Schools keep asking us for a robot their pupils can build, program and knock about, so I'd like a two-wheel self-balancing robot car. It's for teaching control on classroom floors. Plan on 2,000 a year. Schools buy these by the dozen, so it has to be cheap. We're a small teaching-kit workshop: there's money for eight small moulds or dies at the very most, and everything goes together at a bench with hand tools.

It should fit on a shelf, so no more than 240 mm wide, 120 deep and 160 high, and at most 1.1 kg ready to run. It has to carry 0.5 kg of the pupils' own add-ons on top, do at least 0.5 m/s, and catch itself from a 15 degree lean either way. Give it 5 mm of floor clearance for cables and door strips. It should notice a wall 2 m ahead and take commands from a phone. Pupils will lean on it (say 100 N down on top), knock the top sideways (50 N) and hold a wheel still at full drive. None of that may break or burn anything.

The course code runs on the common full-size 328P controller board, 68.6 x 53.3 mm with the standard pin rows, so it must take that, and a laptop must plug in without taking anything apart. Schools already own protected button-top 18650 cells, 18.4 mm across and up to 69 long, with chargers. Run it at 11.1 V nominal, good for 25 W steadily, and make a charge last an hour's lesson. Cells come out by hand for charging but stay put when the robot falls over. The electronics should be reachable with just a screwdriver.

## Design

**What a 15 degree lean costs in torque**

The wheels must at least hold the body at the largest lean with the payload on top. I estimate 0.78 kg of body with its centre 35 mm above the axle: 0.78 x 9.81 x 0.035 x sin 15° = 0.07 N m. The payload, with its centre taken 20 mm above the top plate and so about 107 mm above the axle, adds 0.5 x 9.81 x 0.107 x sin 15° = 0.14 N m. That makes 0.2 N m, or 0.10 N m a wheel, with more on top to catch a fall.

The standing load I size for is a 100 N hand on the end of the battery pack, the highest part, 37.5 mm off centre. With a 192 mm track, 70 N of it goes to one wheel. Weight and payload make that 78 N.

**Two motors in line, hung below their own shafts**

The two gearmotors lie back to back along the axle, with 33 mm between their encoder sockets. With 26 mm wide tyres outside them, the car is 218 mm wide.

The gearbox output sits 7 mm off the motor's axis, and I put it on the side of the base plate. Turned the other way, every deck would rise 14 mm. The car would still fit under 160 mm, but the lean torque would grow to about 0.125 N m a wheel. The price is floor clearance: with 68 mm tyres the brackets hang 7 mm above the floor. Their lower ends are round about the motor's axis, so leaning doesn't bring them lower.

**Thirty to one, and what it costs in slack**

A 12 V brushed motor gives 11 mN m an ampere, less 0.1 A idle. At its rated 0.5 A that is 4.4 mN m. Three stages of 12 to 26 teeth and one of 12 to 36 make 30.5:1. At 75% efficiency the wheel gets 4.4 x 30.5 x 0.75 = 100 mN m. With one stage fewer the ratio is 14:1 and the torque about half, which can't hold the lean at rated current.

The driver limits each motor to 1.85 A, or 0.43 N m at the wheel. That is 12.6 N at the tread, against about 7 N of loaded weight on each wheel, so the tyre slips first.

At 0.43 N m the last mesh carries 0.43 / 0.009 = 48 N. On 4 mm of module 0.5 bronze tooth (form factor about 0.3) that is 80 N/mm². Clusters and output bush are reamed after pressing, to 0.03 mm of play. I estimate 1.2 degrees of backlash at the wheel. Whether the balance loop can work with that is to be tested.

**An overhung wheel on a 6 mm shaft**

The wheel's middle is 25 mm outside the middle of the output bush. A bush alone would have to resist that tilt, so the shaft runs through the box and a 3 mm tail turns in the rear plate, 21.5 mm behind. At the 5 mm clip groove that gives 78 N x 19.3 mm / 12.3 mm³ = 123 N/mm², and the 4.5 mm shank behind the output gear sees about the same, which stainless 303 takes, since it yields from about 190.

The 2 mm steel bracket is weakest beside its shaft slot, where 27 mm of width is left: 78 x 25 / 18 = 108 N/mm², and about 145 across the face screws' holes. That is just past the 140 N/mm² where soft sheet steel can start to yield, so the brackets are of HC260LA, which holds to 260. They still need a test. A brass hexagon coupler, 12 mm across flats, joins shaft to wheel with two set screws, one of them on the shaft's flat. The tyre's beads are stretched 3% onto the rim and squeezed 0.2 mm on each side, to hold without glue. Foam fills the tyre.

**Three decks, two plate materials**

The base plate joins the wheels, so it bends whenever someone leans on the car. In 3 mm aluminium, its bending under a central 100 N tilts each wheel about 0.5 degrees (2,450 N mm x 94 / (2 x 70,000 x 184)). Acrylic of that thickness would tilt them more than 10. With the hand at the pack's end, the aluminium sees 78 x 49 / 113 = 34 N/mm² across the column holes, at most about a quarter of its yield. The top plate doesn't join the wheels, so 2.5 mm acrylic does, and it needs no coating.

Four brass columns and four plain brass sleeves above them, all 30 mm long, make two tiers and clamp the circuit board between them. A 40 mm screw runs from the top plate through each sleeve and the board into the column below, so a screwdriver alone frees the board. Threaded columns above it would need a spanner. Above the board, the upright ultrasonic ranger needs 27.2 mm. Below it, the controller and its soldered lugs take 15 mm and leave 15 mm for the motor cables. One length therefore serves both.

In a 50 N knock each column of a tier takes 12.5 N, so 12.5 x 15 = 188 N mm at its end if both ends stay square. On the 2.3 mm stud neck alone that is 157 N/mm², about half of what hard-drawn brass yields at, and the shoulder helps. In the upper tier the long screw's 2.4 mm core alone would see about 140 N/mm², less than half of what class 4.8 steel yields at.

**Cells on top**

Three cells in series give 11.1 V. Under the base there are only 8 mm above the gearboxes, and the middle tiers are full. On top, cells change by hand without tools. They raise the centre of mass, which the lean torque above includes.

The cells stand 1.4 mm above the holder's rim, so a leaning hand presses them on the floor and not on the snap lips. Spread over the holder, 100 N puts 1,412 N mm into the acrylic. At its middle, less the holes, that is 24 N/mm², and more at the hole edges.

**One board for power and plugs**

The controller hangs from pin headers under the circuit board, its USB-C socket to the rear. Tilt sensor, ranger and Bluetooth module plug in on top, and a brass pillar holds the tilt sensor's free edge.

Two 6 A bridges chop at 1.85 A, below the motor plugs' 2 A. Each then loses 1.85² x 0.2 = 0.7 W. Both motors at the limit draw 3.9 A in all, under a 4 A resettable fuse and a 5 A jack. The slide switch at the board's left edge works a power transistor that cuts drives and logic together. The one at its right edge only cuts the Bluetooth module off the line that a laptop sends on. Eleven pulses a motor turn give 11 x 4 x 30.5 = 1,342 encoder edges a wheel turn.

Six-way flat cables loop behind the board, run under the controller and drop through a grommet to the motors. Its 15 mm bore passes their 13.8 mm plugs.

**Where the tooling money goes**

Seven tools: zinc dies for gearbox housing and rear plate, moulds for rim, tyre and cell holder, and a blanking and a doming tool for the contacts. The zinc parts come near shape at 4,000 a year, so only holes are left to machine. Plates and brackets are laser cut and the brackets bent. Columns, sleeves, coupler, shaft and bush are turned from bar, and gears are hobbed. Motors, modules, springs, axle pins and screws are bought.

**Bench order and repair**

The gear train is meshed and greased in the open on the rear plate. The housing then slides down the output shaft until its funnels catch the axles. Columns and brackets go on the base, then gearmotors, couplers, wheels and the cables' motor plugs, then the circuit board, held by hand while the modules and the cables' other plugs go in. The sleeves are stood on it, and the top deck closes it with the four long screws. For repair, pull the battery plug and undo these four cross-head screws: the top deck lifts off and the modules are open. With the loose sleeves and the motor plugs off, the board lifts out too.

**Check against the request**

- Size: met, 218 wide, about 100 deep over ranger and cable loops, 141 high.
- Mass: met by estimate, about 0.9 kg with the present motors, which leaves 0.2 kg for stronger ones.
- Speed: met by estimate, 200 rpm loaded x 0.214 m = 0.71 m/s.
- Payload and 15 degree lean: the add-ons go on the top plate's free ends, since the cells carry none. The rated torque about equals what holding takes, with nothing to spare, and recovery uses the peak. To be tested with the balance loop.
- Floor clearance: 7 mm before the tyres squash, so met if they squash less than 2 mm with the payload on. That is to be measured, and needs firmer foam if it fails. Balance while crossing a cable is to be tested.
- Hand on top: shaft and base plate hold by calculation with the hand on the cells. The brackets at their face screws, the acrylic's hole edges and a hand on the top plate's free ends are to be tested.
- Side knock: the columns and the long screws hold by calculation. To be tested.
- Held wheel: missed. The current is limited to 1.85 A. Heat, the tyres' grip on their rims, and whether a warm 4 A fuse carries 3.9 A with both wheels held are to be tested. Resettable fuses carry less when warm, so this one must be chosen again by its warm rating, within the jack's 5 A. A held motor of 5 ohms makes 1.85² x 5 = 17 W of heat, 14 times its rated loss, so each needs a thermal cut-out that no program can override, its trip point found by test, and its place on the motor and its wiring still to be worked out. Neither these cut-outs nor the stronger motors that 25 W needs are in the model below yet, and both hold up its release.
- Wall at 2 m: the ranger is rated to 4 m. To be tested.
- Controller board: met, 68.6 x 53.3 mm on the four standard pin rows.
- Laptop: the USB-C socket is free at the rear. The Bluetooth module shares the controller's serial pins, D0 and D1, and holds the line that the laptop sends on, so loading a program with it connected would mostly fail. The slide switch at the board's right edge cuts it off while a program loads. To be tested.
- Phone: met for Android phones and iPhones, by a Bluetooth Low Energy serial module. iPhones don't support the older serial Bluetooth, which would leave them out.
- 11.1 V: met. 25 W: missed. The supply carries its 2.25 A through a 4 A fuse, but that is about 1 A a motor, twice the rated current, so the motors' heat is to be tested. At 9.6 V, where the controller puts the drivers to sleep, 25 W takes 2.6 A, 0.2 A of it for the electronics, so they must be motors rated for (2.6 - 0.2) / 2 = 1.2 A, with the torque sums redone. Such motors are usually longer and brake with more current, so their room between the encoder sockets and the load on their plugs must still be checked.
- An hour's lesson: with 2.6 Ah cells, 2.6 Ah / 2.25 A = 69 minutes on paper at 25 W, about two hours at the rated 1.2 A. What stays in the cells at 9.6 V comes off that, and the schools must be asked whether theirs hold 2.6 Ah. To be tested.
- Cells: 69 mm ones fit as drawn, but with only 0.1 mm over the solid spring (72 - 69 - 1.3 - 1.6). A moulded tray can vary by more, so it must become slightly longer. Staying put in a fall is to be tested, the middle one above all, since only four 0.6 mm nibs hold it.
- Screwdriver access: met. The same four cross-head screws free the modules on top and the main board.
- Tools: met, seven of eight.
- Bench and hand tools: all joints are screwed, snapped, soldered, riveted or pressed. Whether a hand press manages the press fits is to be tried.
- Cost: not costed. Parts and bench time must be priced at 2,000 a year before release.

Three more weak spots stay open: the backlash, which needs closer-fitting gears if the balance loop can't cope; braking from full speed (about 2.3 A with the present motors, for some hundredths of a second, over the plugs' 2 A), which needs plugs rated for more that still pass the grommet; and no stop button besides the left slide switch, where I must ask you whether the schools want one.

design.py (build123d, millimetres) builds the pieces and their assembly, and ends with product, the parts list, where each made piece names the folder of its shop programs. Its other words: bodies: what moves as one, the first standing still; joins: how the copies of a body hold; joints: a tree, each at 0 in the pose drawn; holds_by: the pair that keeps a setting, or hand, or load; stops: copies that meet at the end of a range; couples: gears, screws, belts and cables; rolls: how it runs on the floor; cables: drawn only; order: each copy with the way it comes from, and how far; show: about six seconds of the product at work; along: threaded on before the wire is fixed; carries: the load of its use; yearly: how many are made in a year; spec: the ratings, loads, sizes and flows of such a product; drives: what moves each axis; tools: tool points with their payload; balances: it walks, flies, swims or balances. Part 1 of 3:

FILE: design.py
"""Two-wheel self-balancing robot car: three decks on brass columns, over two 37 mm encoder gearmotors."""
import copy
import math

from build123d import *


UP = (Align.CENTER, Align.CENTER, Align.MIN)
DOWN = (Align.CENTER, Align.CENTER, Align.MAX)
SIGNS = (-1, 1)

# ---- Fasteners
M3, M3_PITCH, M3_CORE, M3_CLEAR = 3, 0.5, 2.5, 3.4
M2, M2_PITCH, M2_CORE, M2_CLEAR = 2, 0.4, 1.6, 2.2
NUT_AF, NUT_H, LOCK_NUT_H = 5.5, 2.4, 4
SET_SCREW_L = 3

# ---- Decks
PLATE_X, PLATE_Y, PLATE_CORNER = 82, 150, 5
BASE_T, TOP_T, PCB_T = 3, 2.5, 1.6
CABLE_HOLE = 18
GROMMET_BORE, GROMMET_D, GROMMET_LIP = 15, 21, 1.5  # in the base's opening
CORNER_HOLES = [(i * (PLATE_X / 2 - PLATE_CORNER), j * (PLATE_Y / 2 - PLATE_CORNER)) for i in SIGNS for j in SIGNS]
COLUMNS = [(i * 25, j * 47) for i in SIGNS for j in SIGNS]
FOOT_X, FOOT_YS = 15, (39, 63)
FOOT_HOLES = [(i * FOOT_X, j * y) for j in SIGNS for y in FOOT_YS for i in SIGNS]
HOLDER_BOLTS = [(i * 20, 0) for i in SIGNS]
SPARE_HOLES = [(0, j * 20) for j in SIGNS]
BASE_HOLES = CORNER_HOLES + COLUMNS + FOOT_HOLES
TOP_HOLES = BASE_HOLES + HOLDER_BOLTS + SPARE_HOLES
COLUMN_AF, COLUMN_L, COLUMN_CHAMFER = 4.7, 30, 0.4
STUD_L, STUD_NECK_D, STUD_NECK_L = 6, 2.3, 0.9
COLUMN_THREAD_L, COLUMN_DRILL_L = 7, 8.5
PILLAR_L = 11
SLEEVE_AF, SLEEVE_BORE = 5.5, 3.2  # as long as the columns

# ---- Motor bracket
BRACKET_W, BRACKET_T, BRACKET_BEND = 40, 2, 1.5
BRACKET_FOOT, BRACKET_DROP, BRACKET_CORNER = 42, 26.5, 3
BRACKET_Y = 72
BRACKET_SLOT_W = 13

# ---- Gearbox, 37 mm offset-shaft type: z runs from the motor's face toward the wheel, y is up
BOX_D, BOX_L, BOX_FRONT_T = 37, 22.5, 4
BOX_BORE, BOX_DRAFT, BOX_CORE_DRAFT = 35, 0.7, 1.4
FACE_PCD, FACE_HOLES, SHAFT_OFFSET = 31, 6, 7
BOSS_D, BOSS_H = 12, 6
REAR_T, REAR_FLANGE_T, REAR_SPIGOT_D = 3, 1.8, 34.8
TIE_R, TIE_ANGLES, TIE_BOSS_D, TIE_HEAD_D, TIE_HEAD_DEPTH = 15, (37, 217), 4, 4.2, 1.8
PAD_D, FRONT_PAD_D = 4.4, 5  # thrust pads round the axles, on the rear plate and in the housing
FUNNEL_D, FUNNEL_DEPTH = 3.6, 0.8  # cast into the housing's pads, to catch the axles as the box is closed
MODULE, PRESSURE_ANGLE, SHIFT, BACKLASH = 0.5, 20, 0.3, 0.02  # with the bearings' play, 1.2 degrees at the wheel
PINION_TEETH, WHEEL_TEETH, OUTPUT_TEETH = 12, 26, 36  # (26/12)^3 x 36/12 = 30.5 : 1
AXLE_D, AXLE_L, AXLE_START, AXLE_PRESS_D, AXLE_SLIP_D = 2.5, 20, 0.5, 2.48, 2.52
CLUSTER_L, CLUSTER_BORE, WHEEL_T, WHEEL_BORE, SPIGOT_D = 7.2, 2.53, 2.4, 4.5, 4.55  # the bore is reamed to size after the wheel is pressed on
CLUSTER_ZS, END_PLAY = (3.45, 7.1, 10.75), 0.2  # play to each cast thrust pad
MOTOR_PINION_Z, MOTOR_PINION_L, MOTOR_PINION_BORE, KNURL_D = 1.9, 4.4, 2, 2.02  # on the motor shaft's knurled end
OUTPUT_GEAR_Z, OUTPUT_GEAR_T, OUTPUT_GEAR_BORE, GEAR_SEAT_D = 13.9, 4, 5, 5.04
BUSH_BORE, BUSH_SEAT, BUSH_D, BUSH_FLANGE_D, BUSH_FLANGE_T, BUSH_PROUD = 6, 8, 8.04, 9.5, 0.5, 0.3  # the bore is reamed to size after the bush is pressed in
SHAFT_D, SHAFT_END, FLAT_L, FLAT_ACROSS = 5.97, 43, 12, 5.5  # 6 mm D-shaft
TAIL_D, TAIL_BORE, TAIL_Z, TAIL_L, SHANK_D = 2.97, 3, 0.5, 3, 4.5  # the shaft's second journal, which runs in the rear plate
SHIM_T, SHIM_PLAY, CLIP_T, GROOVE_D, GROOVE_W = 0.3, 0.1, 0.7, 5, 0.75  # DIN 988 shim and DIN 6799 clip
LEAD_IN = 0.3

# ---- Motor of the 520 size, with its encoder
MOTOR_D, MOTOR_L, CAN_WALL, CAN_FACE_T, CAP_L = 33, 22.5, 0.9, 2, 2.5
MOTOR_BOSS_D, MOTOR_BOSS_H, MOTOR_SHAFT_D = 8, 1.5, 2
MOTOR_PILOT_D = 8.03
MOTOR_SCREW_R, MOTOR_SCREW_ANGLES, CSK_D, CSK_SUNK = 8.5, (40, 220), 5.5, 0.1  # countersunk, since the first wheel passes over one head
ROTOR_R, STACK_Z, STACK_L, POLE_W, COMMUTATOR_R, BRUSH_Z = 11.2, -6, 8, 3, 2.5, -18.5
TAB_R, TAB_W, TAB_T, TAB_HOLE = 11, 2, 0.4, 2.2
ENCODER_D, ENCODER_HOLE, ENCODER_SOCKET_X = 33, 6, 9.6
ENCODER_SPACER_D, ENCODER_SPACER_BORE, ENCODER_SPACER_T = 16, 8.4, 2  # M8 nylon washer
RING_D, RING_T, RING_Z = 14, 3, -27.8

# ---- Wheel: z runs outward from the tyre's middle
WHEEL_Y, WHEEL_TURN = 96, -7.5
TYRE_R, TYRE_W, SHOULDER_R, TREAD_DEPTH, TREAD_PITCHES = 34, 26, 31, 1, 24
RIM_R, FLANGE_T, BARREL_R, BARREL_BORE_R = 26, 1.3, 23.8, 22.2
BEAD_W, BEAD_RIB_R, BEAD_RIB_T = 2.5, 25.2, 1.2  # the rim's groove
BEAD_R, BEAD_SQUEEZE = 23.1, 0.2  # the bead is stretched 3% and squeezed by this much on each side
HUB_R, HUB_FACE, HUB_BACK, HUB_SEAT, HUB_RECESS_D = 8, 3, -5.5, 2, 6.8
SPOKE_PAIRS, SPOKE_ROOT_W, SPOKE_TIP_W, SPOKE_KNEE_R, SPOKE_FACE, SPOKE_BACK = 6, 2.8, 3.3, 15, 11.2, 7.6
MOULD_DRAFT = 1
COUPLER_AF, COUPLER_L, COUPLER_CHAMFER, COUPLER_BORE, COUPLER_BORE_L, SET_SCREW_Z = 12, 18, 1, 6, 13, 6  # 12 mm wheel hexagon
HEX_SOCKET_AF, HEX_SOCKET_DRAFT = 12.15, 0.6
CROWN_INSIDE_R = 31.2
LINER_R, LINER_BORE_R, LINER_W = 31.5, 23, 16  # fills the tyre between the rim's ribs
# Tread blocks and their sipes, as (round the tyre, across it); the other half of the tread is these turned half a turn
CROWN_BLOCK = [(-3.8, -2), (-0.6, -2), (-0.6, 3.8), (3.7, 5.2), (1.1, 7.1), (-3.8, 5.9)]
CROWN_SIPE = [(-2.7, -0.9), (-1.7, -0.9), (-1.7, 4.4), (0.6, 5.1), (0.3, 6), (-2.7, 5.2)]
SHOULDER_BLOCK = [(-6.5, 13.5), (-7, 8.9), (-4.6, 7.1), (0.5, 8.4), (0, 13.5), (-2.6, 13.5), (-2.6, 10.8), (-3.9, 10.8), (-3.9, 13.5)]
SHOULDER_SIPE = [(-5.7, 11.8), (-5.9, 9.4), (-4.4, 8.2), (-0.6, 9.2), (-0.8, 11.8), (-1.7, 11.8), (-1.6, 9.9), (-4.2, 9.2), (-4.9, 9.8), (-4.8, 11.8)]

# ---- Holder for three protected button-top 18650 cells, to 69 long
CELL_D, CELL_L, BUTTON_D, BUTTON_H = 18.4, 68.5, 6.6, 1.2
CELL_PITCH, CONTACT_Z = 19.8, 10.7
HOLDER_W, HOLDER_L, HOLDER_H, HOLDER_SIDE_H, HOLDER_CORNER, HOLDER_EDGE = 61, 75, 19, 10.7, 7, 0.8
HOLDER_FLOOR, HOLDER_END_T, HOLDER_SIDE_T, HOLDER_DRAFT, HOLDER_ROOT, HOLDER_GUSSET = 2, 1.5, 1.25, 0.6, 0.4, 2
LIP_H, LIP_TIP_T, LIP_FROM, LIP_TO, LIP_REACH = 16.2, 0.6, 9.5, 31, 1.1  # the lips lie on the outer cells
NIB_Z, NIB_FROM, NIB_TO, NIB_REACH = 14.5, 29.5, 32, 0.6  # four nibs on the dividers lie on the middle cell
WINDOW_W, NIB_WINDOW_W = 3.2, 2.5  # windows in the floor under lips and nibs
DIVIDER_T, DIVIDER_H, DIVIDER_END_H, DIVIDER_RAMP = 1.2, 11, 17.5, (21.5, 33.5)
EJECTOR_D, EJECTOR_DEPTH, EJECTOR_Y = 5, 0.1, 21
EYELET_D, EYELET_HOLE, RECESS_D, RECESS_DEPTH, EYELET_FLANGE_D, EYELET_FLANGE_T = 3, 3.1, 8, 0.4, 4.6, 0.3
LINK_SLOT_W, LINK_SLOT_H, LINK_SLOT_DEPTH = 2, 8, 3.2
LINK_GAP = 1.2  # between divider and end wall, where a link is dropped in
WIRE_HOLE_D, WIRE_HOLE_XS, WIRE_HOLE_Z = 2.5, (6.7, 12.2), 4
WAY_W, WAY_DEPTH, WAY_X, WAY_BEND, WAY_END = 1.6, 1.3, 8, 5, 26  # the groove in the floor that grips the black wire
ARCH_W, ARCH_L, ARCH_H = 6, 3, 4.5  # its way under the rear divider
CONTACT_D, CONTACT_T, DOME_TOP_D, TAG_W, TAG_L = 8.4, 0.4, 4.8, 2.4, 8.6
RAMP_W, RAMP_L, RAMP_H = 4, 2.5, 0.25  # on the wall above each plus contact, to lift a cell's button over its rim
SPRING_WIRE, SPRING_BASE_R, SPRING_TIP_R, SPRING_TURNS = 0.6, 5.2, 2.7, 4  # preset by pressing it solid, and then 10.5 long when free; the turns nest, down to 1.6 on a contact
CRADLE_W, CRADLE_T = 9, 0.8  # the seat under a link spring's base turn
HEAD_D, HEAD_T, HEAD_SEAT_T, HEAD_POCKET_D, HOLDER_HOLE = 8, 0.7, 1, 8.4, 3.2  # wide flat heads, sunk clear of the cells' sleeves

# ---- Shield, controller and modules
PITCH, PIN, PIN_DRILL, SOCKET_H, SPACER_H = 2.54, 0.64, 1, 8.5, 2.5
PINCH = 0.06  # by which a socket's contacts close under their pin
SHIELD_X, SHIELD_Y, SHIELD_CORNER, SHIELD_HOLE = 70, 101, 2.5, 3.2
UNO_L, UNO_W, UNO_REAR = 68.58, 53.34, -38  # the standard full-size controller format
UNO_ROW_Y = 24.13
# Rows of pins as (count, x, y, turn) of their middle
UNO_ROWS = {"power": (8, UNO_REAR + 36.83, -UNO_ROW_Y, 0), "analog": (6, UNO_REAR + 57.15, -UNO_ROW_Y, 0),
            "high": (10, UNO_REAR + 30.226, UNO_ROW_Y, 0), "low": (8, UNO_REAR + 54.61, UNO_ROW_Y, 0)}
SOCKET_ROWS = {"tilt": (8, 0, -28.5, 0), "radio": (6, -13.3, -34, 90), "ranger": (4, 27.7, 0, 90)}
TILT_HOLE_X, TILT_HOLE_Y = 7.6, -11.7
PILLAR_AT = (-TILT_HOLE_X, SOCKET_ROWS["tilt"][2] + TILT_HOLE_Y)
RADIO_DROOP = 5
RANGER_BACK, RANGER_T, RANGER_PIN_Z, TRANSDUCER_Y, TRANSDUCER_Z = 4, 1.2, 0.8, 13, 8.7
PH_PITCH, PH_DRILL, PH_AXIS, PH_PLUG_BACK = 2, 0.75, 2.4, 8.4  # JST PH, six ways
MOTOR_SOCKETS = [(-28.6, j * 32) for j in SIGNS]
JACK_AT, JACK_AXIS = (-14.5, SHIELD_Y / 2), 6.5  # 5.5 x 2.1 barrel jack
JACK_LEGS = [(-13.7, 0, 90), (-7.7, 0, 90), (-10.7, 4.7, 0)]
JACK_SLOT = (3, 1)
PLUG_L = 28
SWITCH_AT, SWITCH_PITCH, SWITCH_DRILL, SWITCH_TRAVEL = (2, 46.5), 4, 1.3, 3
RADIO_SWITCH_AT = (4, -46.5)  # cuts the radio off the line that a laptop sends on
TERMINAL_AT, TERMINAL_PITCH, TERMINAL_DRILL = (16, 45), 3.5, 1.2
CAPACITOR_AT, KEY_AT = (27.7, 33.4), (31.5, -16.5)
RIBBON_D, RIBBON_PITCH, LEAD_D = 1.2, 1.35, 1.6


def polar(r, angle):
    return r * math.cos(math.radians(angle)), r * math.sin(math.radians(angle))


def bearing(a, b):
    """Direction from point a to point b, in degrees."""
    return math.degrees(math.atan2(b[1] - a[1], b[0] - a[0]))


def slope(length, angle):
    return length * math.tan(math.radians(angle))


def row(count, pitch):
    return [(k - (count - 1) / 2) * pitch for k in range(count)]


def row_pins(count, x, y, turn, pitch=PITCH):
    return [(x + polar(s, turn)[0], y + polar(s, turn)[1]) for s in row(count, pitch)]


# ---- Sizes that follow
AXLE_Z = TYRE_R
BASE_Z = AXLE_Z - SHAFT_OFFSET + BRACKET_DROP
SHIELD_Z = BASE_Z + BASE_T + COLUMN_L
SHIELD_TOP = SHIELD_Z + PCB_T
TOP_Z = SHIELD_TOP + COLUMN_L
HOLDER_Z = TOP_Z + TOP_T
MOTOR_Y = BRACKET_Y - BRACKET_T - BOX_L
BOX_FLOOR = BOX_L - BOX_FRONT_T
ENCODER_Z = -MOTOR_L - ENCODER_SPACER_T
BUSH_Z = BOX_FLOOR - BUSH_FLANGE_T
BUSH_L = BOX_L + BOSS_H + BUSH_PROUD - BUSH_Z
SHIM_Z = BUSH_Z + BUSH_L + SHIM_PLAY
GROOVE_Z = SHIM_Z + SHIM_T
SHAFT_L = SHAFT_END - TAIL_Z
STAGE_SPAN = MODULE * (PINION_TEETH + WHEEL_TEETH) / 2
OUTPUT_SPAN = MODULE * (PINION_TEETH + OUTPUT_TEETH) / 2
AXLE_ANGLE = math.degrees(math.asin((STAGE_SPAN**2 + SHAFT_OFFSET**2 - OUTPUT_SPAN**2) / (2 * STAGE_SPAN * SHAFT_OFFSET)))
MOTOR_AXIS, OUTPUT_AXIS = (0, 0), (0, SHAFT_OFFSET)
AXLE_A, AXLE_B = polar(STAGE_SPAN, AXLE_ANGLE), polar(STAGE_SPAN, AXLE_ANGLE - 60)
TRAIN = [MOTOR_AXIS, AXLE_A, AXLE_B, AXLE_A, OUTPUT_AXIS]
PAD_TOPS = [(*at, z - END_PLAY) for at, z in zip((AXLE_A, AXLE_B), CLUSTER_ZS)]
FACE_POINTS = [polar(FACE_PCD / 2, 360 * k / FACE_HOLES) for k in range(FACE_HOLES)]
TIE_POINTS = [polar(TIE_R, a) for a in TIE_ANGLES]
MOTOR_SCREWS = [polar(MOTOR_SCREW_R, a) for a in MOTOR_SCREW_ANGLES]
MOTOR_TABS = [(0, j * TAB_R) for j in SIGNS]
FLANGE_Z = TYRE_W / 2 - FLANGE_T
SEAT_Y = HOLDER_L / 2 - HOLDER_END_T
CELL_Z = HOLDER_FLOOR + CELL_D / 2
DOME_H = SPRING_WIRE + CONTACT_T
SPRING_SPACE = 2 * SEAT_Y - CELL_L - DOME_H - EYELET_FLANGE_T
WAY_Y = SEAT_Y - slope(CONTACT_Z, HOLDER_DRAFT) - WAY_W / 2
PLUS_SEATS, LINK_SEATS = [(-1, 1), (0, -1), (1, 1)], [(0, 1), (1, -1)]  # as (bay, end)


# ---- Shared features
def turned(points):
    """A solid of revolution about z from its (radius, height) outline."""
    with BuildPart() as part:
        with BuildSketch(Plane.XZ):
            Polygon(*points, align=None)
        revolve(axis=Axis.Z)
    return part.part


def ring_of(parts, count):
    """A circular pattern about z, each copy a solid of its own."""
    return [copy.deepcopy(Rot(0, 0, 360 * k / count) * part) for k in range(count) for part in parts]


def tapered(sketch, height, angle):
    """The sketch raised by that height, its sides leaning in by the angle."""
    with BuildPart() as part:
        extrude(sketch, amount=height, dir=(0, 0, 1))
        foot = part.faces().sort_by(Axis.Z)[0]
        draft(part.faces().sort_by(Axis.Z)[1:-1], Plane.XY.offset(foot.center().Z), angle)
    return part.part


def bore(d, length, chamfer):
    """A hole from z = 0 up, with a lead-in at both ends."""
    r = d / 2
    return turned([(0, 0), (r + chamfer, 0), (r, chamfer), (r, length - chamfer), (r + chamfer, length), (0, length)])


def hex_bar(af, length, chamfer):
    """Hexagon bar with flats toward y, its corners chamfered at both ends."""
    corner = af / math.sqrt(3) + 0.1
    with BuildPart() as bar:
        with BuildSketch():
            RegularPolygon(af / 2, 6, major_radius=False)
        extrude(amount=length)
        add(turned([(0, 0), (corner - chamfer, 0), (corner, chamfer), (corner, length - chamfer), (corner - chamfer, length), (0, length)]), mode=Mode.INTERSECT)
    return bar.part


def tip_diameter(teeth, shift):
    return MODULE * (teeth + 2 + 2 * shift)


def gear_outline(teeth, shift):
    """Involute spur teeth, one of them on +x."""
    alpha = math.radians(PRESSURE_ANGLE)
    pitch_r, tip = MODULE * teeth / 2, tip_diameter(teeth, shift) / 2
    base, root = pitch_r * math.cos(alpha), tip - 2.25 * MODULE
    thickness = MODULE * (math.pi / 2 + 2 * shift * math.tan(alpha)) - BACKLASH

    def half(r):
        roll = math.acos(min(base / r, 1))
        return math.degrees(thickness / (2 * pitch_r) + math.tan(alpha) - alpha - math.tan(roll) + roll)

    low = max(base, root + 0.5 * MODULE)
    flank, foot = [low, (low + tip) / 2, tip], half(low) + math.degrees(0.3 * MODULE / root)
    with BuildSketch() as tooth:
        with BuildLine():
            for side in SIGNS:
                Line(polar(root - 0.05, side * foot), polar(low, side * half(low)))
                ThreePointArc(*(polar(r, side * half(r)) for r in flank))
            ThreePointArc(polar(tip, -half(tip)), (tip, 0), polar(tip, half(tip)))
            Line(polar(root - 0.05, -foot), polar(root - 0.05, foot))
        make_face()
    with BuildSketch() as outline:
        Circle(root)
        with PolarLocations(0, teeth):
            add(tooth.sketch)
    return outline.sketch


def blocks(*boxes):
    """Boxes, each given as (x, y, z of its underside, length, width, height)."""
    return [Pos(x, y, z) * Solid.make_box(dx, dy, dz, Plane((-dx / 2, -dy / 2, 0))) for x, y, z, dx, dy, dz in boxes]


# ---- Frame
def deck(thickness, holes):
    with BuildPart() as plate:
        with BuildSketch():
            RectangleRounded(PLATE_X, PLATE_Y, PLATE_CORNER)
            Circle(CABLE_HOLE / 2, mode=Mode.SUBTRACT)
            with Locations(*holes):
                Circle(M3_CLEAR / 2, mode=Mode.SUBTRACT)
        extrude(amount=thickness)
    return plate.part


def make_base_plate():
    return deck(BASE_T, BASE_HOLES)


def make_top_plate():
    return deck(TOP_T, TOP_HOLES)


def make_grommet():
    inner, waist, outer, top = GROMMET_BORE / 2, CABLE_HOLE / 2, GROMMET_D / 2, BASE_T + GROMMET_LIP
    return turned([(inner, 0), (inner + 0.7, -GROMMET_LIP), (outer - 0.7, -GROMMET_LIP), (outer, 0), (waist, 0), (waist, BASE_T), (outer, BASE_T), (outer - 0.7, top), (inner + 0.7, top), (inner, BASE_T)])


def make_motor_bracket():
    """The foot lies on z = 0 and the upright's outer face on y = 0; it is fitted foot uppermost."""
    outer, height = BRACKET_BEND + BRACKET_T, BRACKET_DROP + BRACKET_W / 2
    with BuildPart() as bracket:
        with BuildSketch(Plane.YZ) as section:
            Polygon((0, 0), (0, height), (-BRACKET_T, height), (-BRACKET_T, BRACKET_T), (-BRACKET_FOOT, BRACKET_T), (-BRACKET_FOOT, 0), align=None)
            fillet(section.vertices().sort_by_distance((0, 0))[0], outer)
            fillet(section.vertices().sort_by_distance((-BRACKET_T, BRACKET_T))[0], BRACKET_BEND)
        extrude(amount=BRACKET_W / 2, both=True)
        fillet(bracket.edges().filter_by(Axis.Z).group_by(Axis.Y)[0], BRACKET_CORNER)
        with BuildSketch(Plane.XZ):
            with Locations((0, BRACKET_DROP)):
                Rectangle(BRACKET_W + 2, BRACKET_W, align=(Align.CENTER, Align.MIN))
                Circle(BRACKET_W / 2, mode=Mode.SUBTRACT)
                SlotCenterToCenter(2 * SHAFT_OFFSET, BRACKET_SLOT_W, rotation=90)
            with Locations(*[(x, BRACKET_DROP + y) for x, y in FACE_POINTS]):
                Circle(M3_CLEAR / 2)
        extrude(amount=BRACKET_T, mode=Mode.SUBTRACT)
        with Locations(*[(i * FOOT_X, y - BRACKET_Y) for i in SIGNS for y in FOOT_YS]):
            Hole(M3_CLEAR / 2)
    return bracket.part


def make_column():
    """The stud points down from the shoulder at z = 0."""
    r, neck = M3 / 2, STUD_NECK_D / 2
    with BuildPart() as column:
        add(hex_bar(COLUMN_AF, COLUMN_L, COLUMN_CHAMFER))
        add(turned([(0, 0), (neck, 0), (neck, -STUD_NECK_L), (r, -STUD_NECK_L), (r, LEAD_IN - STUD_L), (r - LEAD_IN, -STUD_L), (0, -STUD_L)]))
        thread, drilled = COLUMN_L - COLUMN_THREAD_L, COLUMN_L - COLUMN_DRILL_L
        add(turned([(0, COLUMN_L), (r + 0.2, COLUMN_L), (r, COLUMN_L - 0.2), (r, thread), (M3_CORE / 2, thread), (M3_CORE / 2, drilled), (0, drilled - 0.3 * M3_CORE)]), mode=Mode.SUBTRACT)
    return column.part


def make_column_sleeve():
    """Stands on the shield over a column; the deck screw runs through it."""
    with BuildPart() as sleeve:
        add(hex_bar(SLEEVE_AF, COLUMN_L, COLUMN_CHAMFER))
        add(bore(SLEEVE_BORE, COLUMN_L, 0.2), mode=Mode.SUBTRACT)
    return sleeve.part


def make_sensor_pillar():
    with BuildPart() as pillar:
        add(hex_bar(COLUMN_AF, PILLAR_L, COLUMN_CHAMFER))
        add(bore(M3, PILLAR_L, 0.2), mode=Mode.SUBTRACT)
    return pillar.part


# ---- Gearbox
def gearbox_room():
    """The hollow of the housing, less its screw ribs and its thrust pads with their funnels."""
    depth = BOX_FLOOR - REAR_FLANGE_T
    with BuildPart() as room:
        with Locations((0, 0, REAR_FLANGE_T)):
            Cone(BOX_BORE / 2, BOX_BORE / 2 - slope(depth, BOX_CORE_DRAFT), depth, align=UP)
        with BuildSketch(Plane.XY.offset(REAR_T)):
            for angle in TIE_ANGLES:
                with Locations(polar(TIE_R + 2, angle)):
                    SlotCenterToCenter(4, TIE_BOSS_D, rotation=angle)
        extrude(amount=depth, taper=-BOX_CORE_DRAFT, mode=Mode.SUBTRACT)
        fillet(room.faces().sort_by(Axis.Z)[-1].edges(), 0.4)
        for at, z in ((AXLE_A, CLUSTER_ZS[2]), (AXLE_B, CLUSTER_ZS[1])):
            with Locations((*at, z + CLUSTER_L + END_PLAY)):
                Cone(FRONT_PAD_D / 2, FRONT_PAD_D / 2 + slope(5, 3), 5, align=UP, mode=Mode.SUBTRACT)
                Cone(FUNNEL_D / 2, FUNNEL_D / 2 - FUNNEL_DEPTH, FUNNEL_DEPTH, align=UP)
    return room.part


def gearbox_casting():
    length = BOX_L - REAR_FLANGE_T
    with BuildPart() as casting:
        with Locations((0, 0, REAR_FLANGE_T)):
            Cone(BOX_D / 2, BOX_D / 2 - slope(length, BOX_DRAFT), length, align=UP)
        fillet(casting.edges().sort_by(Axis.Z)[-1], 0.5)
        with Locations((*OUTPUT_AXIS, BOX_L)):
            Cone(BOSS_D / 2, BOSS_D / 2 - slope(BOSS_H, 1.5), BOSS_H, align=UP)
        fillet(casting.edges().filter_by(GeomType.CIRCLE).filter_by_position(Axis.Z, BOX_L - 0.01, BOX_L + 0.01).sort_by(SortBy.RADIUS)[0], 0.3)
        add(gearbox_room(), mode=Mode.SUBTRACT)
    return casting.part


def make_gearbox_housing():
    with BuildPart() as housing:
        add(gearbox_casting())
        with Locations((*OUTPUT_AXIS, BOX_FLOOR)):
            add(bore(BUSH_SEAT, BOX_FRONT_T + BOSS_H, LEAD_IN), mode=Mode.SUBTRACT)
        with Locations(*[(*p, BOX_L) for p in FACE_POINTS]):
            Cylinder(M3 / 2, BOX_FRONT_T + 1, align=DOWN, mode=Mode.SUBTRACT)
        with Locations((*AXLE_A, BOX_L), (*AXLE_B, BOX_L)):
            Hole(AXLE_SLIP_D / 2)
        with Locations(*[(*p, BOX_L) for p in TIE_POINTS]):
            CounterBoreHole(M2_CLEAR / 2, TIE_HEAD_D / 2, TIE_HEAD_DEPTH)
    return housing.part


def gearbox_plate_casting():
    r, spigot, mouth = BOX_D / 2, REAR_SPIGOT_D / 2, CSK_D / 2 + CSK_SUNK
    land = REAR_T - mouth + M3_CLEAR / 2
    with BuildPart() as casting:
        add(turned([(0, 0), (r - 0.1, 0), (r, REAR_FLANGE_T), (spigot, REAR_FLANGE_T), (spigot - 0.03, REAR_T - LEAD_IN), (spigot - LEAD_IN, REAR_T), (0, REAR_T)]))
        for x, y, z in PAD_TOPS:
            height = z - REAR_T
            with Locations((x, y, REAR_T)):
                Cone(PAD_D / 2 + slope(height, 3), PAD_D / 2, height, align=UP)
        with Locations(*MOTOR_SCREWS):
            add(turned([(0, 0), (M3_CLEAR / 2 - slope(land, 3), 0), (M3_CLEAR / 2, land), (mouth, REAR_T), (0, REAR_T)]), mode=Mode.SUBTRACT)
    return casting.part


def make_gearbox_plate():
    with BuildPart() as plate:
        add(gearbox_plate_casting())
        add(bore(MOTOR_PILOT_D, REAR_T, LEAD_IN), mode=Mode.SUBTRACT)
        with Locations(*PAD_TOPS):
            CounterSinkHole(AXLE_PRESS_D / 2, AXLE_PRESS_D / 2 + LEAD_IN, counter_sink_angle=90)
        with Locations((*OUTPUT_AXIS, REAR_T)):
            CounterSinkHole(TAIL_BORE / 2, TAIL_BORE / 2 + LEAD_IN, counter_sink_angle=90)
        with Locations(*TIE_POINTS):
            Hole(M2 / 2)
    return plate.part


def spur_gear(teeth, shift, width, hole, lead_in):
    with BuildPart() as gear:
        extrude(gear_outline(teeth, shift), amount=width)
        add(bore(hole, width, lead_in), mode=Mode.SUBTRACT)
    return gear.part


def make_motor_pinion():
    return spur_gear(PINION_TEETH, SHIFT, MOTOR_PINION_L, MOTOR_PINION_BORE, 0.2)


def make_cluster_wheel():
    return spur_gear(WHEEL_TEETH, -SHIFT, WHEEL_T, WHEEL_BORE, 0.2)


def make_output_gear():
    return spur_gear(OUTPUT_TEETH, -SHIFT, OUTPUT_GEAR_T, OUTPUT_GEAR_BORE, LEAD_IN)


def make_cluster_pinion():
    """Bronze, since its bore is the cluster's bearing; the cluster wheel is pressed on its spigot, up to the ends of the teeth."""
    r = SPIGOT_D / 2
    with BuildPart() as pinion:
        extrude(Pos(0, 0, WHEEL_T) * gear_outline(PINION_TEETH, SHIFT), amount=CLUSTER_L - WHEEL_T)
        add(turned([(0, 0), (r - 0.2, 0), (r, 0.2), (r, WHEEL_T), (0, WHEEL_T)]))
        add(bore(CLUSTER_BORE, CLUSTER_L, 0.2), mode=Mode.SUBTRACT)
    return pinion.part


def make_output_shaft():
    """From the rear: tail journal, shank, gear seat, main journal, clip groove and flatted end."""
    r, tail, shank, seat = SHAFT_D / 2, TAIL_D / 2, SHANK_D / 2, GEAR_SEAT_D / 2
    gear, groove = OUTPUT_GEAR_Z - TAIL_Z, GROOVE_Z - TAIL_Z
    with BuildPart() as shaft:
        add(turned([(0, 0), (tail - LEAD_IN, 0), (tail, LEAD_IN), (tail, TAIL_L), (shank, TAIL_L + shank - tail), (shank, gear), (seat, gear + LEAD_IN),
                    (seat, gear + OUTPUT_GEAR_T), (r, gear + OUTPUT_GEAR_T), (r, groove), (GROOVE_D / 2, groove),
                    (GROOVE_D / 2, groove + GROOVE_W), (r, groove + GROOVE_W), (r, SHAFT_L - 0.4), (r - 0.4, SHAFT_L), (0, SHAFT_L)]))
        with Locations((FLAT_ACROSS - r, 0, SHAFT_L)):
            Box(r, SHAFT_D, FLAT_L, align=(Align.MIN, Align.CENTER, Align.MAX), mode=Mode.SUBTRACT)
    return shaft.part


def make_output_bush():
    r, flange = BUSH_D / 2, BUSH_FLANGE_D / 2
    with BuildPart() as bush:
        add(turned([(0, 0), (flange, 0), (flange, BUSH_FLANGE_T), (r, BUSH_FLANGE_T), (r, BUSH_L - LEAD_IN), (r - LEAD_IN, BUSH_L), (0, BUSH_L)]))
        add(bore(BUSH_BORE, BUSH_L, 0.2), mode=Mode.SUBTRACT)
    return bush.part


def make_gear_axle():
    with BuildPart() as pin:
        Cylinder(AXLE_D / 2, AXLE_L, align=UP)
        chamfer(pin.edges().filter_by(GeomType.CIRCLE), 0.25)
    return pin.part


def make_shaft_shim():
    return turned([(3.05, 0), (6, 0), (6, SHIM_T), (3.05, SHIM_T)])


def make_shaft_clip():
    with BuildPart() as clip:
        with BuildSketch():
            Circle(5.5)
            Circle(GROOVE_D / 2, mode=Mode.SUBTRACT)
            Polygon((0, -2.05), (2, -2.05), (6, -3), (6, 3), (2, 2.05), (0, 2.05), align=None, mode=Mode.SUBTRACT)
        extrude(amount=CLIP_T)
    return clip.part


# ---- Motor (one bought unit) and encoder
def make_motor_can():
    r, length = MOTOR_D / 2, MOTOR_L - CAP_L
    with BuildPart() as can:
        Cylinder(r, length, align=DOWN)
        fillet(can.edges().sort_by(Axis.Z)[-1], 1.5)
        Cylinder(MOTOR_BOSS_D / 2, MOTOR_BOSS_H, align=UP)
        with Locations((0, 0, -CAN_FACE_T)):
            Cylinder(r - CAN_WALL, length, align=DOWN, mode=Mode.SUBTRACT)
        Hole(2.5)
        with Locations(*MOTOR_SCREWS):
            Hole(M3 / 2)
    return can.part


def make_motor_bush():
    return turned([(MOTOR_SHAFT_D / 2 + 0.02, 0), (2.5, 0), (2.5, 2.5), (MOTOR_SHAFT_D / 2 + 0.02, 2.5)])


def make_motor_magnet():
    with BuildPart() as magnet:
        with BuildSketch(Plane.XZ):
            with Locations((ROTOR_R + 0.4, STACK_Z - STACK_L / 2)):
                Rectangle(MOTOR_D / 2 - CAN_WALL - ROTOR_R - 0.4, STACK_L + 4, align=(Align.MIN, Align.CENTER))
        revolve(axis=Axis.Z, revolution_arc=130)
    return magnet.part


def make_brush_cap():
    r, seam = MOTOR_D / 2, CAP_L - MOTOR_L
    inner = r - CAN_WALL
    with BuildPart() as cap:
        add(turned([(2.5, -MOTOR_L - 1), (4, -MOTOR_L - 1), (4, -MOTOR_L), (r, -MOTOR_L), (r, seam), (inner, seam), (inner, seam + 2),
                    (inner - 1.2, seam + 2), (inner - 1.2, seam - 1), (2.5, seam - 1)]))
        with Locations(*[(*p, -MOTOR_L) for p in MOTOR_TABS]):
            Box(TAB_W, TAB_T, 6, mode=Mode.SUBTRACT)
    return cap.part


def make_motor_brush():
    """Brush, leaf and solder tab in one"""
    tab_end = ENCODER_Z - PCB_T - 0.8
    with BuildPart() as brush:
        add(blocks((0, TAB_R, tab_end, TAB_W, TAB_T, BRUSH_Z - tab_end), (0, (TAB_R + 5) / 2, BRUSH_Z - 1.5, TAB_T, TAB_R - 5, 1.5),
                   (0, COMMUTATOR_R + 1.5, BRUSH_Z - 1.5, 2, 3, 1.5)))
    return brush.part


def make_motor_rotor():
    top = MOTOR_PINION_Z + MOTOR_PINION_L
    with BuildPart() as rotor:
        with BuildSketch(Plane.XY.offset(STACK_Z)):
            Circle(ROTOR_R)
            Circle(ROTOR_R - 1.5, mode=Mode.SUBTRACT)
            with PolarLocations(ROTOR_R, 3, start_angle=60):
                Rectangle(5, 2.5, mode=Mode.SUBTRACT)
            with PolarLocations(ROTOR_R / 2 - 0.5, 3):
                Rectangle(ROTOR_R - 1, POLE_W)
            Circle(3)
        extrude(amount=-STACK_L)
        with Locations((0, 0, top)):
            Cylinder(MOTOR_SHAFT_D / 2, top - RING_Z + RING_T, align=DOWN)
            Cylinder(KNURL_D / 2, MOTOR_PINION_L, align=DOWN)
        with Locations((0, 0, STACK_Z - STACK_L)):
            Cylinder(COMMUTATOR_R, 6.9, align=DOWN)
        with Locations((0, 0, STACK_Z)):
            Cylinder(2, -STACK_Z - CAN_FACE_T + 0.9, align=UP)
    return rotor.part


def make_motor_winding():
    with BuildPart() as winding:
        with BuildSketch(Plane.YZ.offset(3.2)):
            with Locations((0, STACK_Z - STACK_L / 2)):
                RectangleRounded(POLE_W + 5, STACK_L + 5, 2.5)
                Rectangle(POLE_W, STACK_L, mode=Mode.SUBTRACT)
        extrude(amount=5.4)
    return winding.part


def make_encoder_ring():
    with BuildPart() as ring:
        Cylinder(RING_D / 2, RING_T, align=UP)
        Hole(MOTOR_SHAFT_D / 2 - 0.01)
    return ring.part


def make_encoder_spacer():
    """The board lies on it, so that pushing the plug in doesn't bend the motor's tabs."""
    with BuildPart() as spacer:
        Cylinder(ENCODER_SPACER_D / 2, ENCODER_SPACER_T, align=UP)
        Hole(ENCODER_SPACER_BORE / 2)
    return spacer.part


def make_encoder_board():
    with BuildPart() as board:
        with BuildSketch():
            Circle(ENCODER_D / 2)
            Circle(ENCODER_HOLE / 2, mode=Mode.SUBTRACT)
            with Locations(*MOTOR_TABS):
                Circle(TAB_HOLE / 2, mode=Mode.SUBTRACT)
            with Locations(*row_pins(6, ENCODER_SOCKET_X, 0, 90, PH_PITCH)):
                Circle(PH_DRILL / 2, mode=Mode.SUBTRACT)
        extrude(amount=PCB_T)
    return board.part


# ---- Wheel
def make_coupler():
    with BuildPart() as coupler:
        add(hex_bar(COUPLER_AF, COUPLER_L, COUPLER_CHAMFER))
        r = COUPLER_BORE / 2
        add(turned([(0, 0), (r + LEAD_IN, 0), (r, LEAD_IN), (r, COUPLER_BORE_L), (M3 / 2, COUPLER_BORE_L), (M3 / 2, COUPLER_L - 0.2), (M3 / 2 + 0.2, COUPLER_L), (0, COUPLER_L)]), mode=Mode.SUBTRACT)
        with Locations((0, 0, SET_SCREW_Z)):
            Cylinder(M3 / 2, COUPLER_AF, rotation=(90, 0, 0), mode=Mode.SUBTRACT)
    return coupler.part


# The back of the spokes as (radius, height): the mould parts along it
SPOKE_BACK_LINE = [(HUB_R + 0.4, 0), (SPOKE_KNEE_R + 1.2, SPOKE_BACK), (BARREL_BORE_R, SPOKE_BACK)]


def spoke_pair():
    """Two spokes that meet in a V on the hub."""
    half, height = 90 / SPOKE_PAIRS, TYRE_W / 2

    def vee(flank, reach):
        """The V that the spokes' outer (1) or inner (-1) flanks form, from its apex out to that radius."""
        root, tip = [Vector(polar(r, half)) + Vector(polar(flank * w / 2, half + 90)) for r, w in ((HUB_R, SPOKE_ROOT_W), (BARREL_R, SPOKE_TIP_W))]
        way = (tip - root).normalized()
        apex, end = root - way * (root.Y / way.Y), root + way * (reach - HUB_R)
        return (apex.X, 0), (end.X, -end.Y), (end.X, end.Y)

    with BuildPart() as pair:
        for flank, radius, reach, mode in ((1, 3.1, RIM_R, Mode.ADD), (-1, 0.65, RIM_R + 2, Mode.SUBTRACT)):
            with BuildSketch(Plane.XY.offset(-0.5)) as plan:
                Polygon(*vee(flank, reach), align=None)
                fillet(plan.vertices().sort_by(Axis.X)[0], radius)
            add(tapered(plan.sketch, height, flank * MOULD_DRAFT), mode=mode)
        with BuildSketch(Plane.XZ) as side_view:
            Polygon((3.9, HUB_SEAT + 0.5), (HUB_R - 0.6, HUB_SEAT + 0.5), (HUB_R - 0.6, SPOKE_BACK_LINE[0][1]), *SPOKE_BACK_LINE[:2], (BARREL_R - 0.7, SPOKE_BACK), (BARREL_R - 0.7, SPOKE_FACE),
                    (SPOKE_KNEE_R, SPOKE_FACE), (HUB_R - 0.5, HUB_FACE + 1.6), (4.1, HUB_FACE + 1.1), align=None)
            fillet(side_view.vertices().sort_by_distance((SPOKE_KNEE_R, SPOKE_FACE))[0], 2.5)
        revolve(axis=Axis.Z, mode=Mode.INTERSECT)
    return pair.part


def make_rim():
    face, rib = TYRE_W / 2, FLANGE_Z - BEAD_W
    hub_parting = SPOKE_BACK_LINE[0][1]
    outside = [(RIM_R - 0.2, face), (RIM_R, face - 0.2), (RIM_R, FLANGE_Z + 0.1), (BARREL_R, FLANGE_Z), (BARREL_R, rib), (BEAD_RIB_R, rib - 0.1),
               (BEAD_RIB_R, rib - BEAD_RIB_T + 0.1), (BARREL_R, rib - BEAD_RIB_T)]
    back_bore = BARREL_BORE_R + slope(SPOKE_BACK + face, MOULD_DRAFT)
    with BuildPart() as rim:
        add(turned([(BARREL_BORE_R, SPOKE_BACK), (BARREL_BORE_R + 0.1, SPOKE_FACE + 0.4), (RIM_R - 2.3, face), *outside, *[(r, -z) for r, z in outside[::-1]],
                    (back_bore + 0.5, -face), (back_bore, 0.5 - face)]))
        add(turned([(0, HUB_BACK), (HUB_R - 0.1, HUB_BACK), (HUB_R, hub_parting), (HUB_R - 0.1, HUB_FACE - 0.4), (HUB_R - 0.5, HUB_FACE), (0, HUB_FACE)]))
        add(ring_of([spoke_pair()], SPOKE_PAIRS))
        with BuildSketch():
            RegularPolygon(HEX_SOCKET_AF / 2, 6, major_radius=False, rotation=30)
        extrude(amount=HUB_BACK, taper=-HEX_SOCKET_DRAFT, mode=Mode.SUBTRACT)
        chamfer(rim.edges().filter_by(GeomType.LINE).filter_by_position(Axis.Z, HUB_BACK - 0.01, HUB_BACK + 0.01), LEAD_IN)
        add(turned([(0, 0), (1.6, 0), (1.65, HUB_SEAT), (HUB_RECESS_D / 2 - 0.1, HUB_SEAT), (HUB_RECESS_D / 2, HUB_FACE), (0, HUB_FACE)]), mode=Mode.SUBTRACT)
    return rim.part


def tyre_hollow():
    """Half of the tyre's inside as (radius, height), from the bead to the crown."""
    heel = FLANGE_Z - BEAD_W - BEAD_SQUEEZE
    return [(BEAD_R, heel), (BEAD_RIB_R + 0.3, heel), (RIM_R + 1.2, 10.7), (29.6, 10.7), (CROWN_INSIDE_R, 8.5), (CROWN_INSIDE_R + 0.3, 0)]


def make_tyre():
    """Drawn as moulded: its beads are stretched onto the rim's barrel and squeezed between flange and rib, which carries the torque."""
    side, floor, crown = TYRE_W / 2, TYRE_R - TREAD_DEPTH, 6.5
    wall = [(floor, crown), (floor - 0.5, 10.4), (SHOULDER_R, 12.1), (SHOULDER_R, side), (RIM_R + 0.9, side), (RIM_R + 0.2, side - 0.7), (RIM_R + 0.2, FLANGE_Z + BEAD_SQUEEZE),
            (BEAD_R, FLANGE_Z + BEAD_SQUEEZE), *tyre_hollow()]
    with BuildPart() as band:
        with BuildSketch(Plane.XZ) as section:
            half = [(TYRE_R, crown), (TYRE_R - 0.6, side), (SHOULDER_R - 0.3, side), (SHOULDER_R - 0.3, 11.5), (floor - 0.9, 9.5)]
            Polygon(*half, *[(r, -z) for r, z in half[::-1]], align=None)
            fillet(section.vertices().filter_by(lambda v: v.X > floor and abs(v.Y) > crown + 1), 2.1)
        revolve(axis=Axis.Z)
    tread = []
    for outline, sipe in ((CROWN_BLOCK, CROWN_SIPE), (SHOULDER_BLOCK, SHOULDER_SIPE)):
        middle = (min(u for u, _ in outline) + max(u for u, _ in outline)) / 2
        with BuildPart() as block:
            with BuildSketch(Plane.YZ.offset(TYRE_R + 1)):
                Polygon(*[(u - middle, v) for u, v in outline], align=None)
                Polygon(*[(u - middle, v) for u, v in sipe], align=None, mode=Mode.SUBTRACT)
            extrude(amount=6, dir=(-1, 0, 0))
            add(band.part, rotation=(0, 0, 180), mode=Mode.INTERSECT)
        tread += [Rot(flip, 0, 0) * Rot(0, 0, math.degrees(middle / TYRE_R)) * block.part for flip in (0, 180)]
    with BuildPart() as tyre:
        add(turned([*wall, *[(r, -z) for r, z in wall[-2::-1]]]))
        # Two arcs of fine ribs on each sidewall
        with BuildSketch(Plane.XY.offset(side), Plane.XY.offset(-side - 0.2)):
            for r in (28, 29.3):
                for start in (42, 222):
                    SlotArc(CenterArc((0, 0), r, start, 110, mode=Mode.PRIVATE), 0.6)
        extrude(amount=0.2)
        add(ring_of(tread, TREAD_PITCHES))
    return tyre.part


def make_tyre_liner():
    return turned([(LINER_BORE_R, -LINER_W / 2), (LINER_R, -LINER_W / 2), (LINER_R, LINER_W / 2), (LINER_BORE_R, LINER_W / 2)])


# ---- Cell holder: the tray's two ends are alike, turned half a turn about z
def wall_seat(bay, end):
    """On the inside of an end wall (end: -1 or 1), in bay -1, 0 or 1; z points into the bay, and y times end is up."""
    return Pos(bay * CELL_PITCH, end * SEAT_Y, CONTACT_Z) * Rot((90 - HOLDER_DRAFT) * end, 0, 0)


def holder_lip_line():
    """The inside of a lip as (x, z): its root on the side wall, its middle and its tip."""
    inner, tip, tip_z = HOLDER_W / 2 - HOLDER_SIDE_T, CELL_PITCH + CELL_D / 2 - LIP_REACH, LIP_H - LIP_TIP_T
    return [(inner, HOLDER_SIDE_H), (inner - (inner - tip) / 4, (HOLDER_SIDE_H + tip_z) / 2), (tip, tip_z)]


def holder_nib_line():
    """A nib as (x, z): its root on the divider, its tip, and its top."""
    face, tip = (CELL_PITCH - DIVIDER_T) / 2 + slope(NIB_Z - HOLDER_FLOOR, HOLDER_DRAFT), CELL_D / 2 - NIB_REACH
    return [(face, NIB_Z - 2 * (face - tip)), (tip, NIB_Z), (tip + 0.05, NIB_Z + 0.3), (face + 0.1, NIB_Z + face - tip)]


def holder_underside_cuts():
    """What the mould reaches from below: the windows under lips and nibs, and the wire's arch."""
    lip, (root, tip, *_) = holder_lip_line(), holder_nib_line()
    with BuildPart() as cuts:
        with BuildSketch(Plane.XZ.offset(-LIP_FROM), Plane.XZ.offset(LIP_TO)):
            with BuildLine():
                ThreePointArc(*lip)
                Polyline(lip[2], (lip[0][0] - WINDOW_W, HOLDER_FLOOR), (lip[0][0] - WINDOW_W - 0.1, 0), (lip[0][0] + slope(HOLDER_SIDE_H, HOLDER_DRAFT), 0), lip[0])
            make_face()
        extrude(amount=LIP_FROM - LIP_TO)
        with BuildSketch(Plane.XZ.offset(-NIB_FROM), Plane.XZ.offset(NIB_TO)):
            Polygon((root[0] + slope(root[1], HOLDER_DRAFT), 0), root, tip, (root[0] - NIB_WINDOW_W, 0), align=None)
        extrude(amount=NIB_FROM - NIB_TO)
        add(cuts.part, rotation=(0, 0, 180))
        with BuildSketch():
            with Locations((-CELL_PITCH / 2, ARCH_L / 2 - SEAT_Y - 0.1)):
                Rectangle(ARCH_W, ARCH_L)
        extrude(amount=ARCH_H, taper=3)
    return cuts.part


def holder_end_cuts():
    """What the slide at the +y end forms."""
    with BuildPart() as cuts:
        with Locations(Plane.XZ.offset(-HOLDER_L / 2)):
            with Locations(*[(x, CONTACT_Z) for x in row(3, CELL_PITCH)]):
                Cylinder(RECESS_D / 2, RECESS_DEPTH, align=UP)
                Cylinder(EYELET_HOLE / 2, HOLDER_END_T + 0.2, align=UP)
            with Locations(*[(x, WIRE_HOLE_Z) for x in WIRE_HOLE_XS]):
                Cylinder(WIRE_HOLE_D / 2, HOLDER_END_T + 0.2, align=UP)
        with BuildSketch(Plane.XZ.offset(-HOLDER_L / 2)):
            with Locations((-CELL_PITCH / 2, CONTACT_Z)):
                Rectangle(LINK_SLOT_W, LINK_SLOT_H)
        extrude(amount=LINK_SLOT_DEPTH, taper=1)
    return cuts.part

def holder_tray():
    outer, inner = HOLDER_W / 2, HOLDER_W / 2 - HOLDER_SIDE_T
    foot = outer - slope(HOLDER_SIDE_H, HOLDER_DRAFT)
    lip, nib = holder_lip_line(), holder_nib_line()
    with BuildPart() as lips:
        with BuildSketch(Plane.XZ):
            with BuildLine():
                ThreePointArc(*lip)
                Polyline(lip[2], (lip[2][0] + 0.1, LIP_H), (lip[2][0] + 0.8, LIP_H))
                ThreePointArc((lip[2][0] + 0.8, LIP_H), (outer - 0.5, (HOLDER_SIDE_H + LIP_H) / 2), (outer, HOLDER_SIDE_H))
                Line((outer, HOLDER_SIDE_H), lip[0])
            make_face()
        extrude(amount=SEAT_Y, both=True)
        with BuildSketch(Plane.YZ) as side_view:
            for s in SIGNS:
                Polygon((s * LIP_FROM, HOLDER_SIDE_H), (s * LIP_TO, HOLDER_SIDE_H), (s * (LIP_TO - 0.6), LIP_H), (s * (LIP_FROM + 0.6), LIP_H), align=None)
            fillet(side_view.vertices().group_by(Axis.Y)[-1], 2)
        extrude(amount=HOLDER_W, dir=(1, 0, 0), mode=Mode.INTERSECT)
    with BuildPart() as divider:
        with BuildSketch(Plane.XZ) as section:
            with Locations((CELL_PITCH / 2, HOLDER_FLOOR)):
                Trapezoid(DIVIDER_T, DIVIDER_END_H, 90 - HOLDER_DRAFT, align=(Align.CENTER, Align.MIN))
                Rectangle(3 * DIVIDER_T, 0.5, align=(Align.CENTER, Align.MAX))
            fillet(section.vertices().sort_by_distance((CELL_PITCH / 2, HOLDER_FLOOR))[:2], HOLDER_ROOT)
        extrude(amount=SEAT_Y + 0.5, both=True)
        with BuildSketch(Plane.YZ):
            low, high = DIVIDER_RAMP
            whole = [(HOLDER_L / 2, 0), (HOLDER_L / 2, DIVIDER_END_H), (high, DIVIDER_END_H), (low, DIVIDER_H)]
            slit = [(HOLDER_L / 2, 0), (HOLDER_L / 2, CONTACT_Z), (SEAT_Y - LINK_GAP + 0.1, CONTACT_Z), (SEAT_Y - LINK_GAP, DIVIDER_END_H), *whole[2:]]
            Polygon(*whole, *[(-y, z) for y, z in slit[::-1]], align=None)
        extrude(amount=HOLDER_W, mode=Mode.INTERSECT)
        with BuildSketch(Plane.XZ.offset(-NIB_FROM), Plane.XZ.offset(NIB_TO)):
            Polygon(*nib, (nib[-1][0], nib[0][1]), align=None)
        extrude(amount=NIB_TO - NIB_FROM, dir=(0, 1, 0))
    with BuildPart() as end:
        with BuildSketch(Plane.XZ) as outline:
            half = [(foot, 0), (outer, HOLDER_SIDE_H), (outer - 0.15, HOLDER_H)]
            Polygon(*half, *[(-x, z) for x, z in half[::-1]], align=None)
            fillet(outline.vertices().group_by(Axis.Y)[-1], HOLDER_CORNER)
        extrude(amount=-HOLDER_L / 2)
        fillet(end.faces().sort_by(Axis.Y)[-1].edges().sort_by(Axis.Z)[1:], HOLDER_EDGE)
        with BuildSketch(Plane.YZ) as section:
            root = (SEAT_Y - slope(CONTACT_Z - HOLDER_FLOOR, HOLDER_DRAFT), HOLDER_FLOOR)
            Polygon(root, (SEAT_Y - 1, HOLDER_FLOOR), (SEAT_Y - 1, 0), (HOLDER_L / 2, 0), (HOLDER_L / 2, HOLDER_H), (SEAT_Y + slope(HOLDER_H - CONTACT_Z, HOLDER_DRAFT), HOLDER_H), align=None)
            fillet(section.vertices().sort_by_distance(root)[0], HOLDER_ROOT)
        extrude(amount=HOLDER_W, both=True, mode=Mode.INTERSECT)
    with BuildPart() as gussets:
        with BuildSketch(Plane.XZ.offset(HOLDER_GUSSET - SEAT_Y)):
            with Locations(*[(i * (outer + inner) / 2, HOLDER_SIDE_H) for i in SIGNS]):
                Trapezoid(HOLDER_SIDE_T, HOLDER_GUSSET, 87, align=(Align.CENTER, Align.MIN))
        extrude(amount=-HOLDER_GUSSET - 0.2)
        with Locations((0, SEAT_Y - HOLDER_GUSSET + 0.1, HOLDER_SIDE_H + HOLDER_GUSSET)):
            Cylinder(HOLDER_GUSSET, HOLDER_W + 1, rotation=(0, 90, 0), mode=Mode.SUBTRACT)
    with BuildPart() as tray:
        with BuildSketch(Plane.XZ) as section:
            half = [(foot, 0), (outer, HOLDER_SIDE_H), (inner, HOLDER_SIDE_H), (inner - slope(HOLDER_SIDE_H - HOLDER_FLOOR, HOLDER_DRAFT), HOLDER_FLOOR)]
            Polygon(*half, *[(-x, z) for x, z in half[::-1]], align=None)
            fillet(section.vertices().group_by(Axis.Y)[1], HOLDER_ROOT)
        extrude(amount=SEAT_Y + 0.5, both=True)
        with PolarLocations(0, 2):
            add([lips.part, divider.part, end.part, gussets.part])
        with Locations(*[(*p, HOLDER_FLOOR) for p in HOLDER_BOLTS]):
            CounterBoreHole(HOLDER_HOLE / 2, HEAD_POCKET_D / 2, HOLDER_FLOOR - HEAD_SEAT_T)
        with Locations((0, 0, HOLDER_FLOOR)):
            with GridLocations(CELL_PITCH, 2 * EJECTOR_Y, 3, 2):
                Cylinder(EJECTOR_D / 2, EJECTOR_DEPTH, align=DOWN, mode=Mode.SUBTRACT)
    return tray.part


def make_cell_holder():
    ends, rim = holder_end_cuts(), CONTACT_D / 2 + 0.1
    with BuildPart() as ramp:
        with BuildSketch(Plane.YZ):
            Polygon((rim, -0.2), (rim, 0), (rim + RAMP_H, RAMP_H), (rim + 3 * RAMP_H, RAMP_H), (rim + RAMP_L, 0), (rim + RAMP_L, -0.2), align=None)
        extrude(amount=RAMP_W / 2, both=True)
    with BuildPart() as cradle:
        with BuildSketch(Plane.XY.offset(-0.2)):
            with Locations((0, HOLDER_FLOOR / 2 - CONTACT_Z)):
                Trapezoid(CRADLE_W, CONTACT_Z - SPRING_BASE_R + 1, 88, align=(Align.CENTER, Align.MIN))
            Circle(SPRING_BASE_R + SPRING_WIRE / 2, mode=Mode.SUBTRACT)
        extrude(amount=CRADLE_T + 0.2)
    with BuildPart() as holder:
        add(holder_tray())
        for feature, seats in ((ramp, PLUS_SEATS), (cradle, LINK_SEATS)):
            with Locations(*[wall_seat(bay, end) * Rot(0, 0, 90 - 90 * end) for bay, end in seats]):
                add(feature.part)
        # The black wire crosses the middle bay at the foot of its plus end, and runs on beside the front divider
        with BuildSketch(Plane.XY.offset(HOLDER_FLOOR - WAY_DEPTH)):
            with BuildLine():
                FilletPolyline((-CELL_PITCH / 2, -WAY_Y), (WAY_X, -WAY_Y), (WAY_X, WAY_END), radius=WAY_BEND)
            trace(line_width=WAY_W)
        extrude(amount=WAY_DEPTH + HOLDER_ROOT, dir=(0, 0, 1), mode=Mode.SUBTRACT)
        add(holder_underside_cuts(), mode=Mode.SUBTRACT)
        with PolarLocations(0, 2):
            add(ends, mode=Mode.SUBTRACT)
    return holder.part


def contact_form(reach):
    """What lies under the contact, out to that radius: a flat-topped cone as high as a spring's wire, and a ridge that runs from it along x."""
    top, half = DOME_TOP_D / 2, TAG_W / 2
    fall = SPRING_WIRE * (reach - top) / (CONTACT_D / 2 - top)
    with BuildPart() as form:
        with Locations((0, 0, SPRING_WIRE)):
            Cone(reach, top, fall, align=DOWN)
        with BuildSketch(Plane.YZ):
            Polygon((-half - reach + top, SPRING_WIRE - fall), (half + reach - top, SPRING_WIRE - fall), (half, SPRING_WIRE), (-half, SPRING_WIRE), align=None)
        extrude(amount=reach)
    return form.part


def make_cell_contact():
    """A domed washer with a raised tag: it clamps a spring's eye on the wall, and a lead is soldered to the tag before riveting."""
    form = contact_form(TAG_L + 1)
    with BuildPart() as contact:
        with BuildSketch() as outline:
            Circle(CONTACT_D / 2)
            Rectangle(TAG_L, TAG_W, align=(Align.MIN, Align.CENTER))
            fillet(outline.vertices().filter_by(lambda v: v.X > 1), 0.5)
            Circle(EYELET_HOLE / 2, mode=Mode.SUBTRACT)
        extrude(amount=DOME_H + 1)
        add(Pos(0, 0, CONTACT_T) * form, mode=Mode.INTERSECT)
        add(form, mode=Mode.SUBTRACT)
    return contact.part


def make_eyelet():
    """As set: the rounded flange lies on the contact, and the tail is split in six and rolled over the wall."""
    r, flange, top, tail = EYELET_D / 2, EYELET_FLANGE_D / 2, DOME_H + EYELET_FLANGE_T, RECESS_DEPTH - HOLDER_END_T
    with BuildPart() as eyelet:
        add(turned([(r - 0.3, top - 0.1), (r - 0.2, top), (r + 0.3, top), (flange, DOME_H + 0.05), (flange, DOME_H), (r, DOME_H), (r, tail), (2.2, tail),
                    (2.1, tail - 0.35), (1.7, tail - 0.5), (r - 0.3, tail - 0.3)]))
        with Locations((0, 0, tail)):
            with PolarLocations(2.2, 6, start_angle=30):
                Box(0.9, 0.25, 1, align=DOWN, mode=Mode.SUBTRACT)
    return eyelet.part


def spring_eye():
    """The wire's way round an eyelet at the origin and out along x, under the contact's tag."""
    return [*[polar((EYELET_HOLE + SPRING_WIRE) / 2, angle) for angle in range(45, 316, 30)], (2.1, -0.62), (3, -0.13), (CONTACT_D / 2, 0)]


def conical_spring(tail, clear):
    """A contact spring as fitted. tail: the wire's way on the wall up to the base turn; clear: the height of what the second turn passes over."""
    steps, points = 12 * SPRING_TURNS, [(x, y, SPRING_WIRE / 2) for x, y in tail]
    for k in range(1, steps + 1):
        turn = k / 12
        rise = clear * min(max((turn - 0.4) / 0.45, 0), 1) + (SPRING_SPACE - SPRING_WIRE - clear) * min(max((turn - 0.85) / (SPRING_TURNS - 1.5), 0), 1)
        points.append((*polar(SPRING_BASE_R + (SPRING_TIP_R - SPRING_BASE_R) * k / steps, 360 * turn), SPRING_WIRE / 2 + rise))
    with BuildPart() as spring:
        with BuildLine():
            path = Spline(*points)
        with BuildSketch(Plane(path @ 0, z_dir=path % 0)):
            Circle(SPRING_WIRE / 2)
        sweep(path=path)
    return spring.part
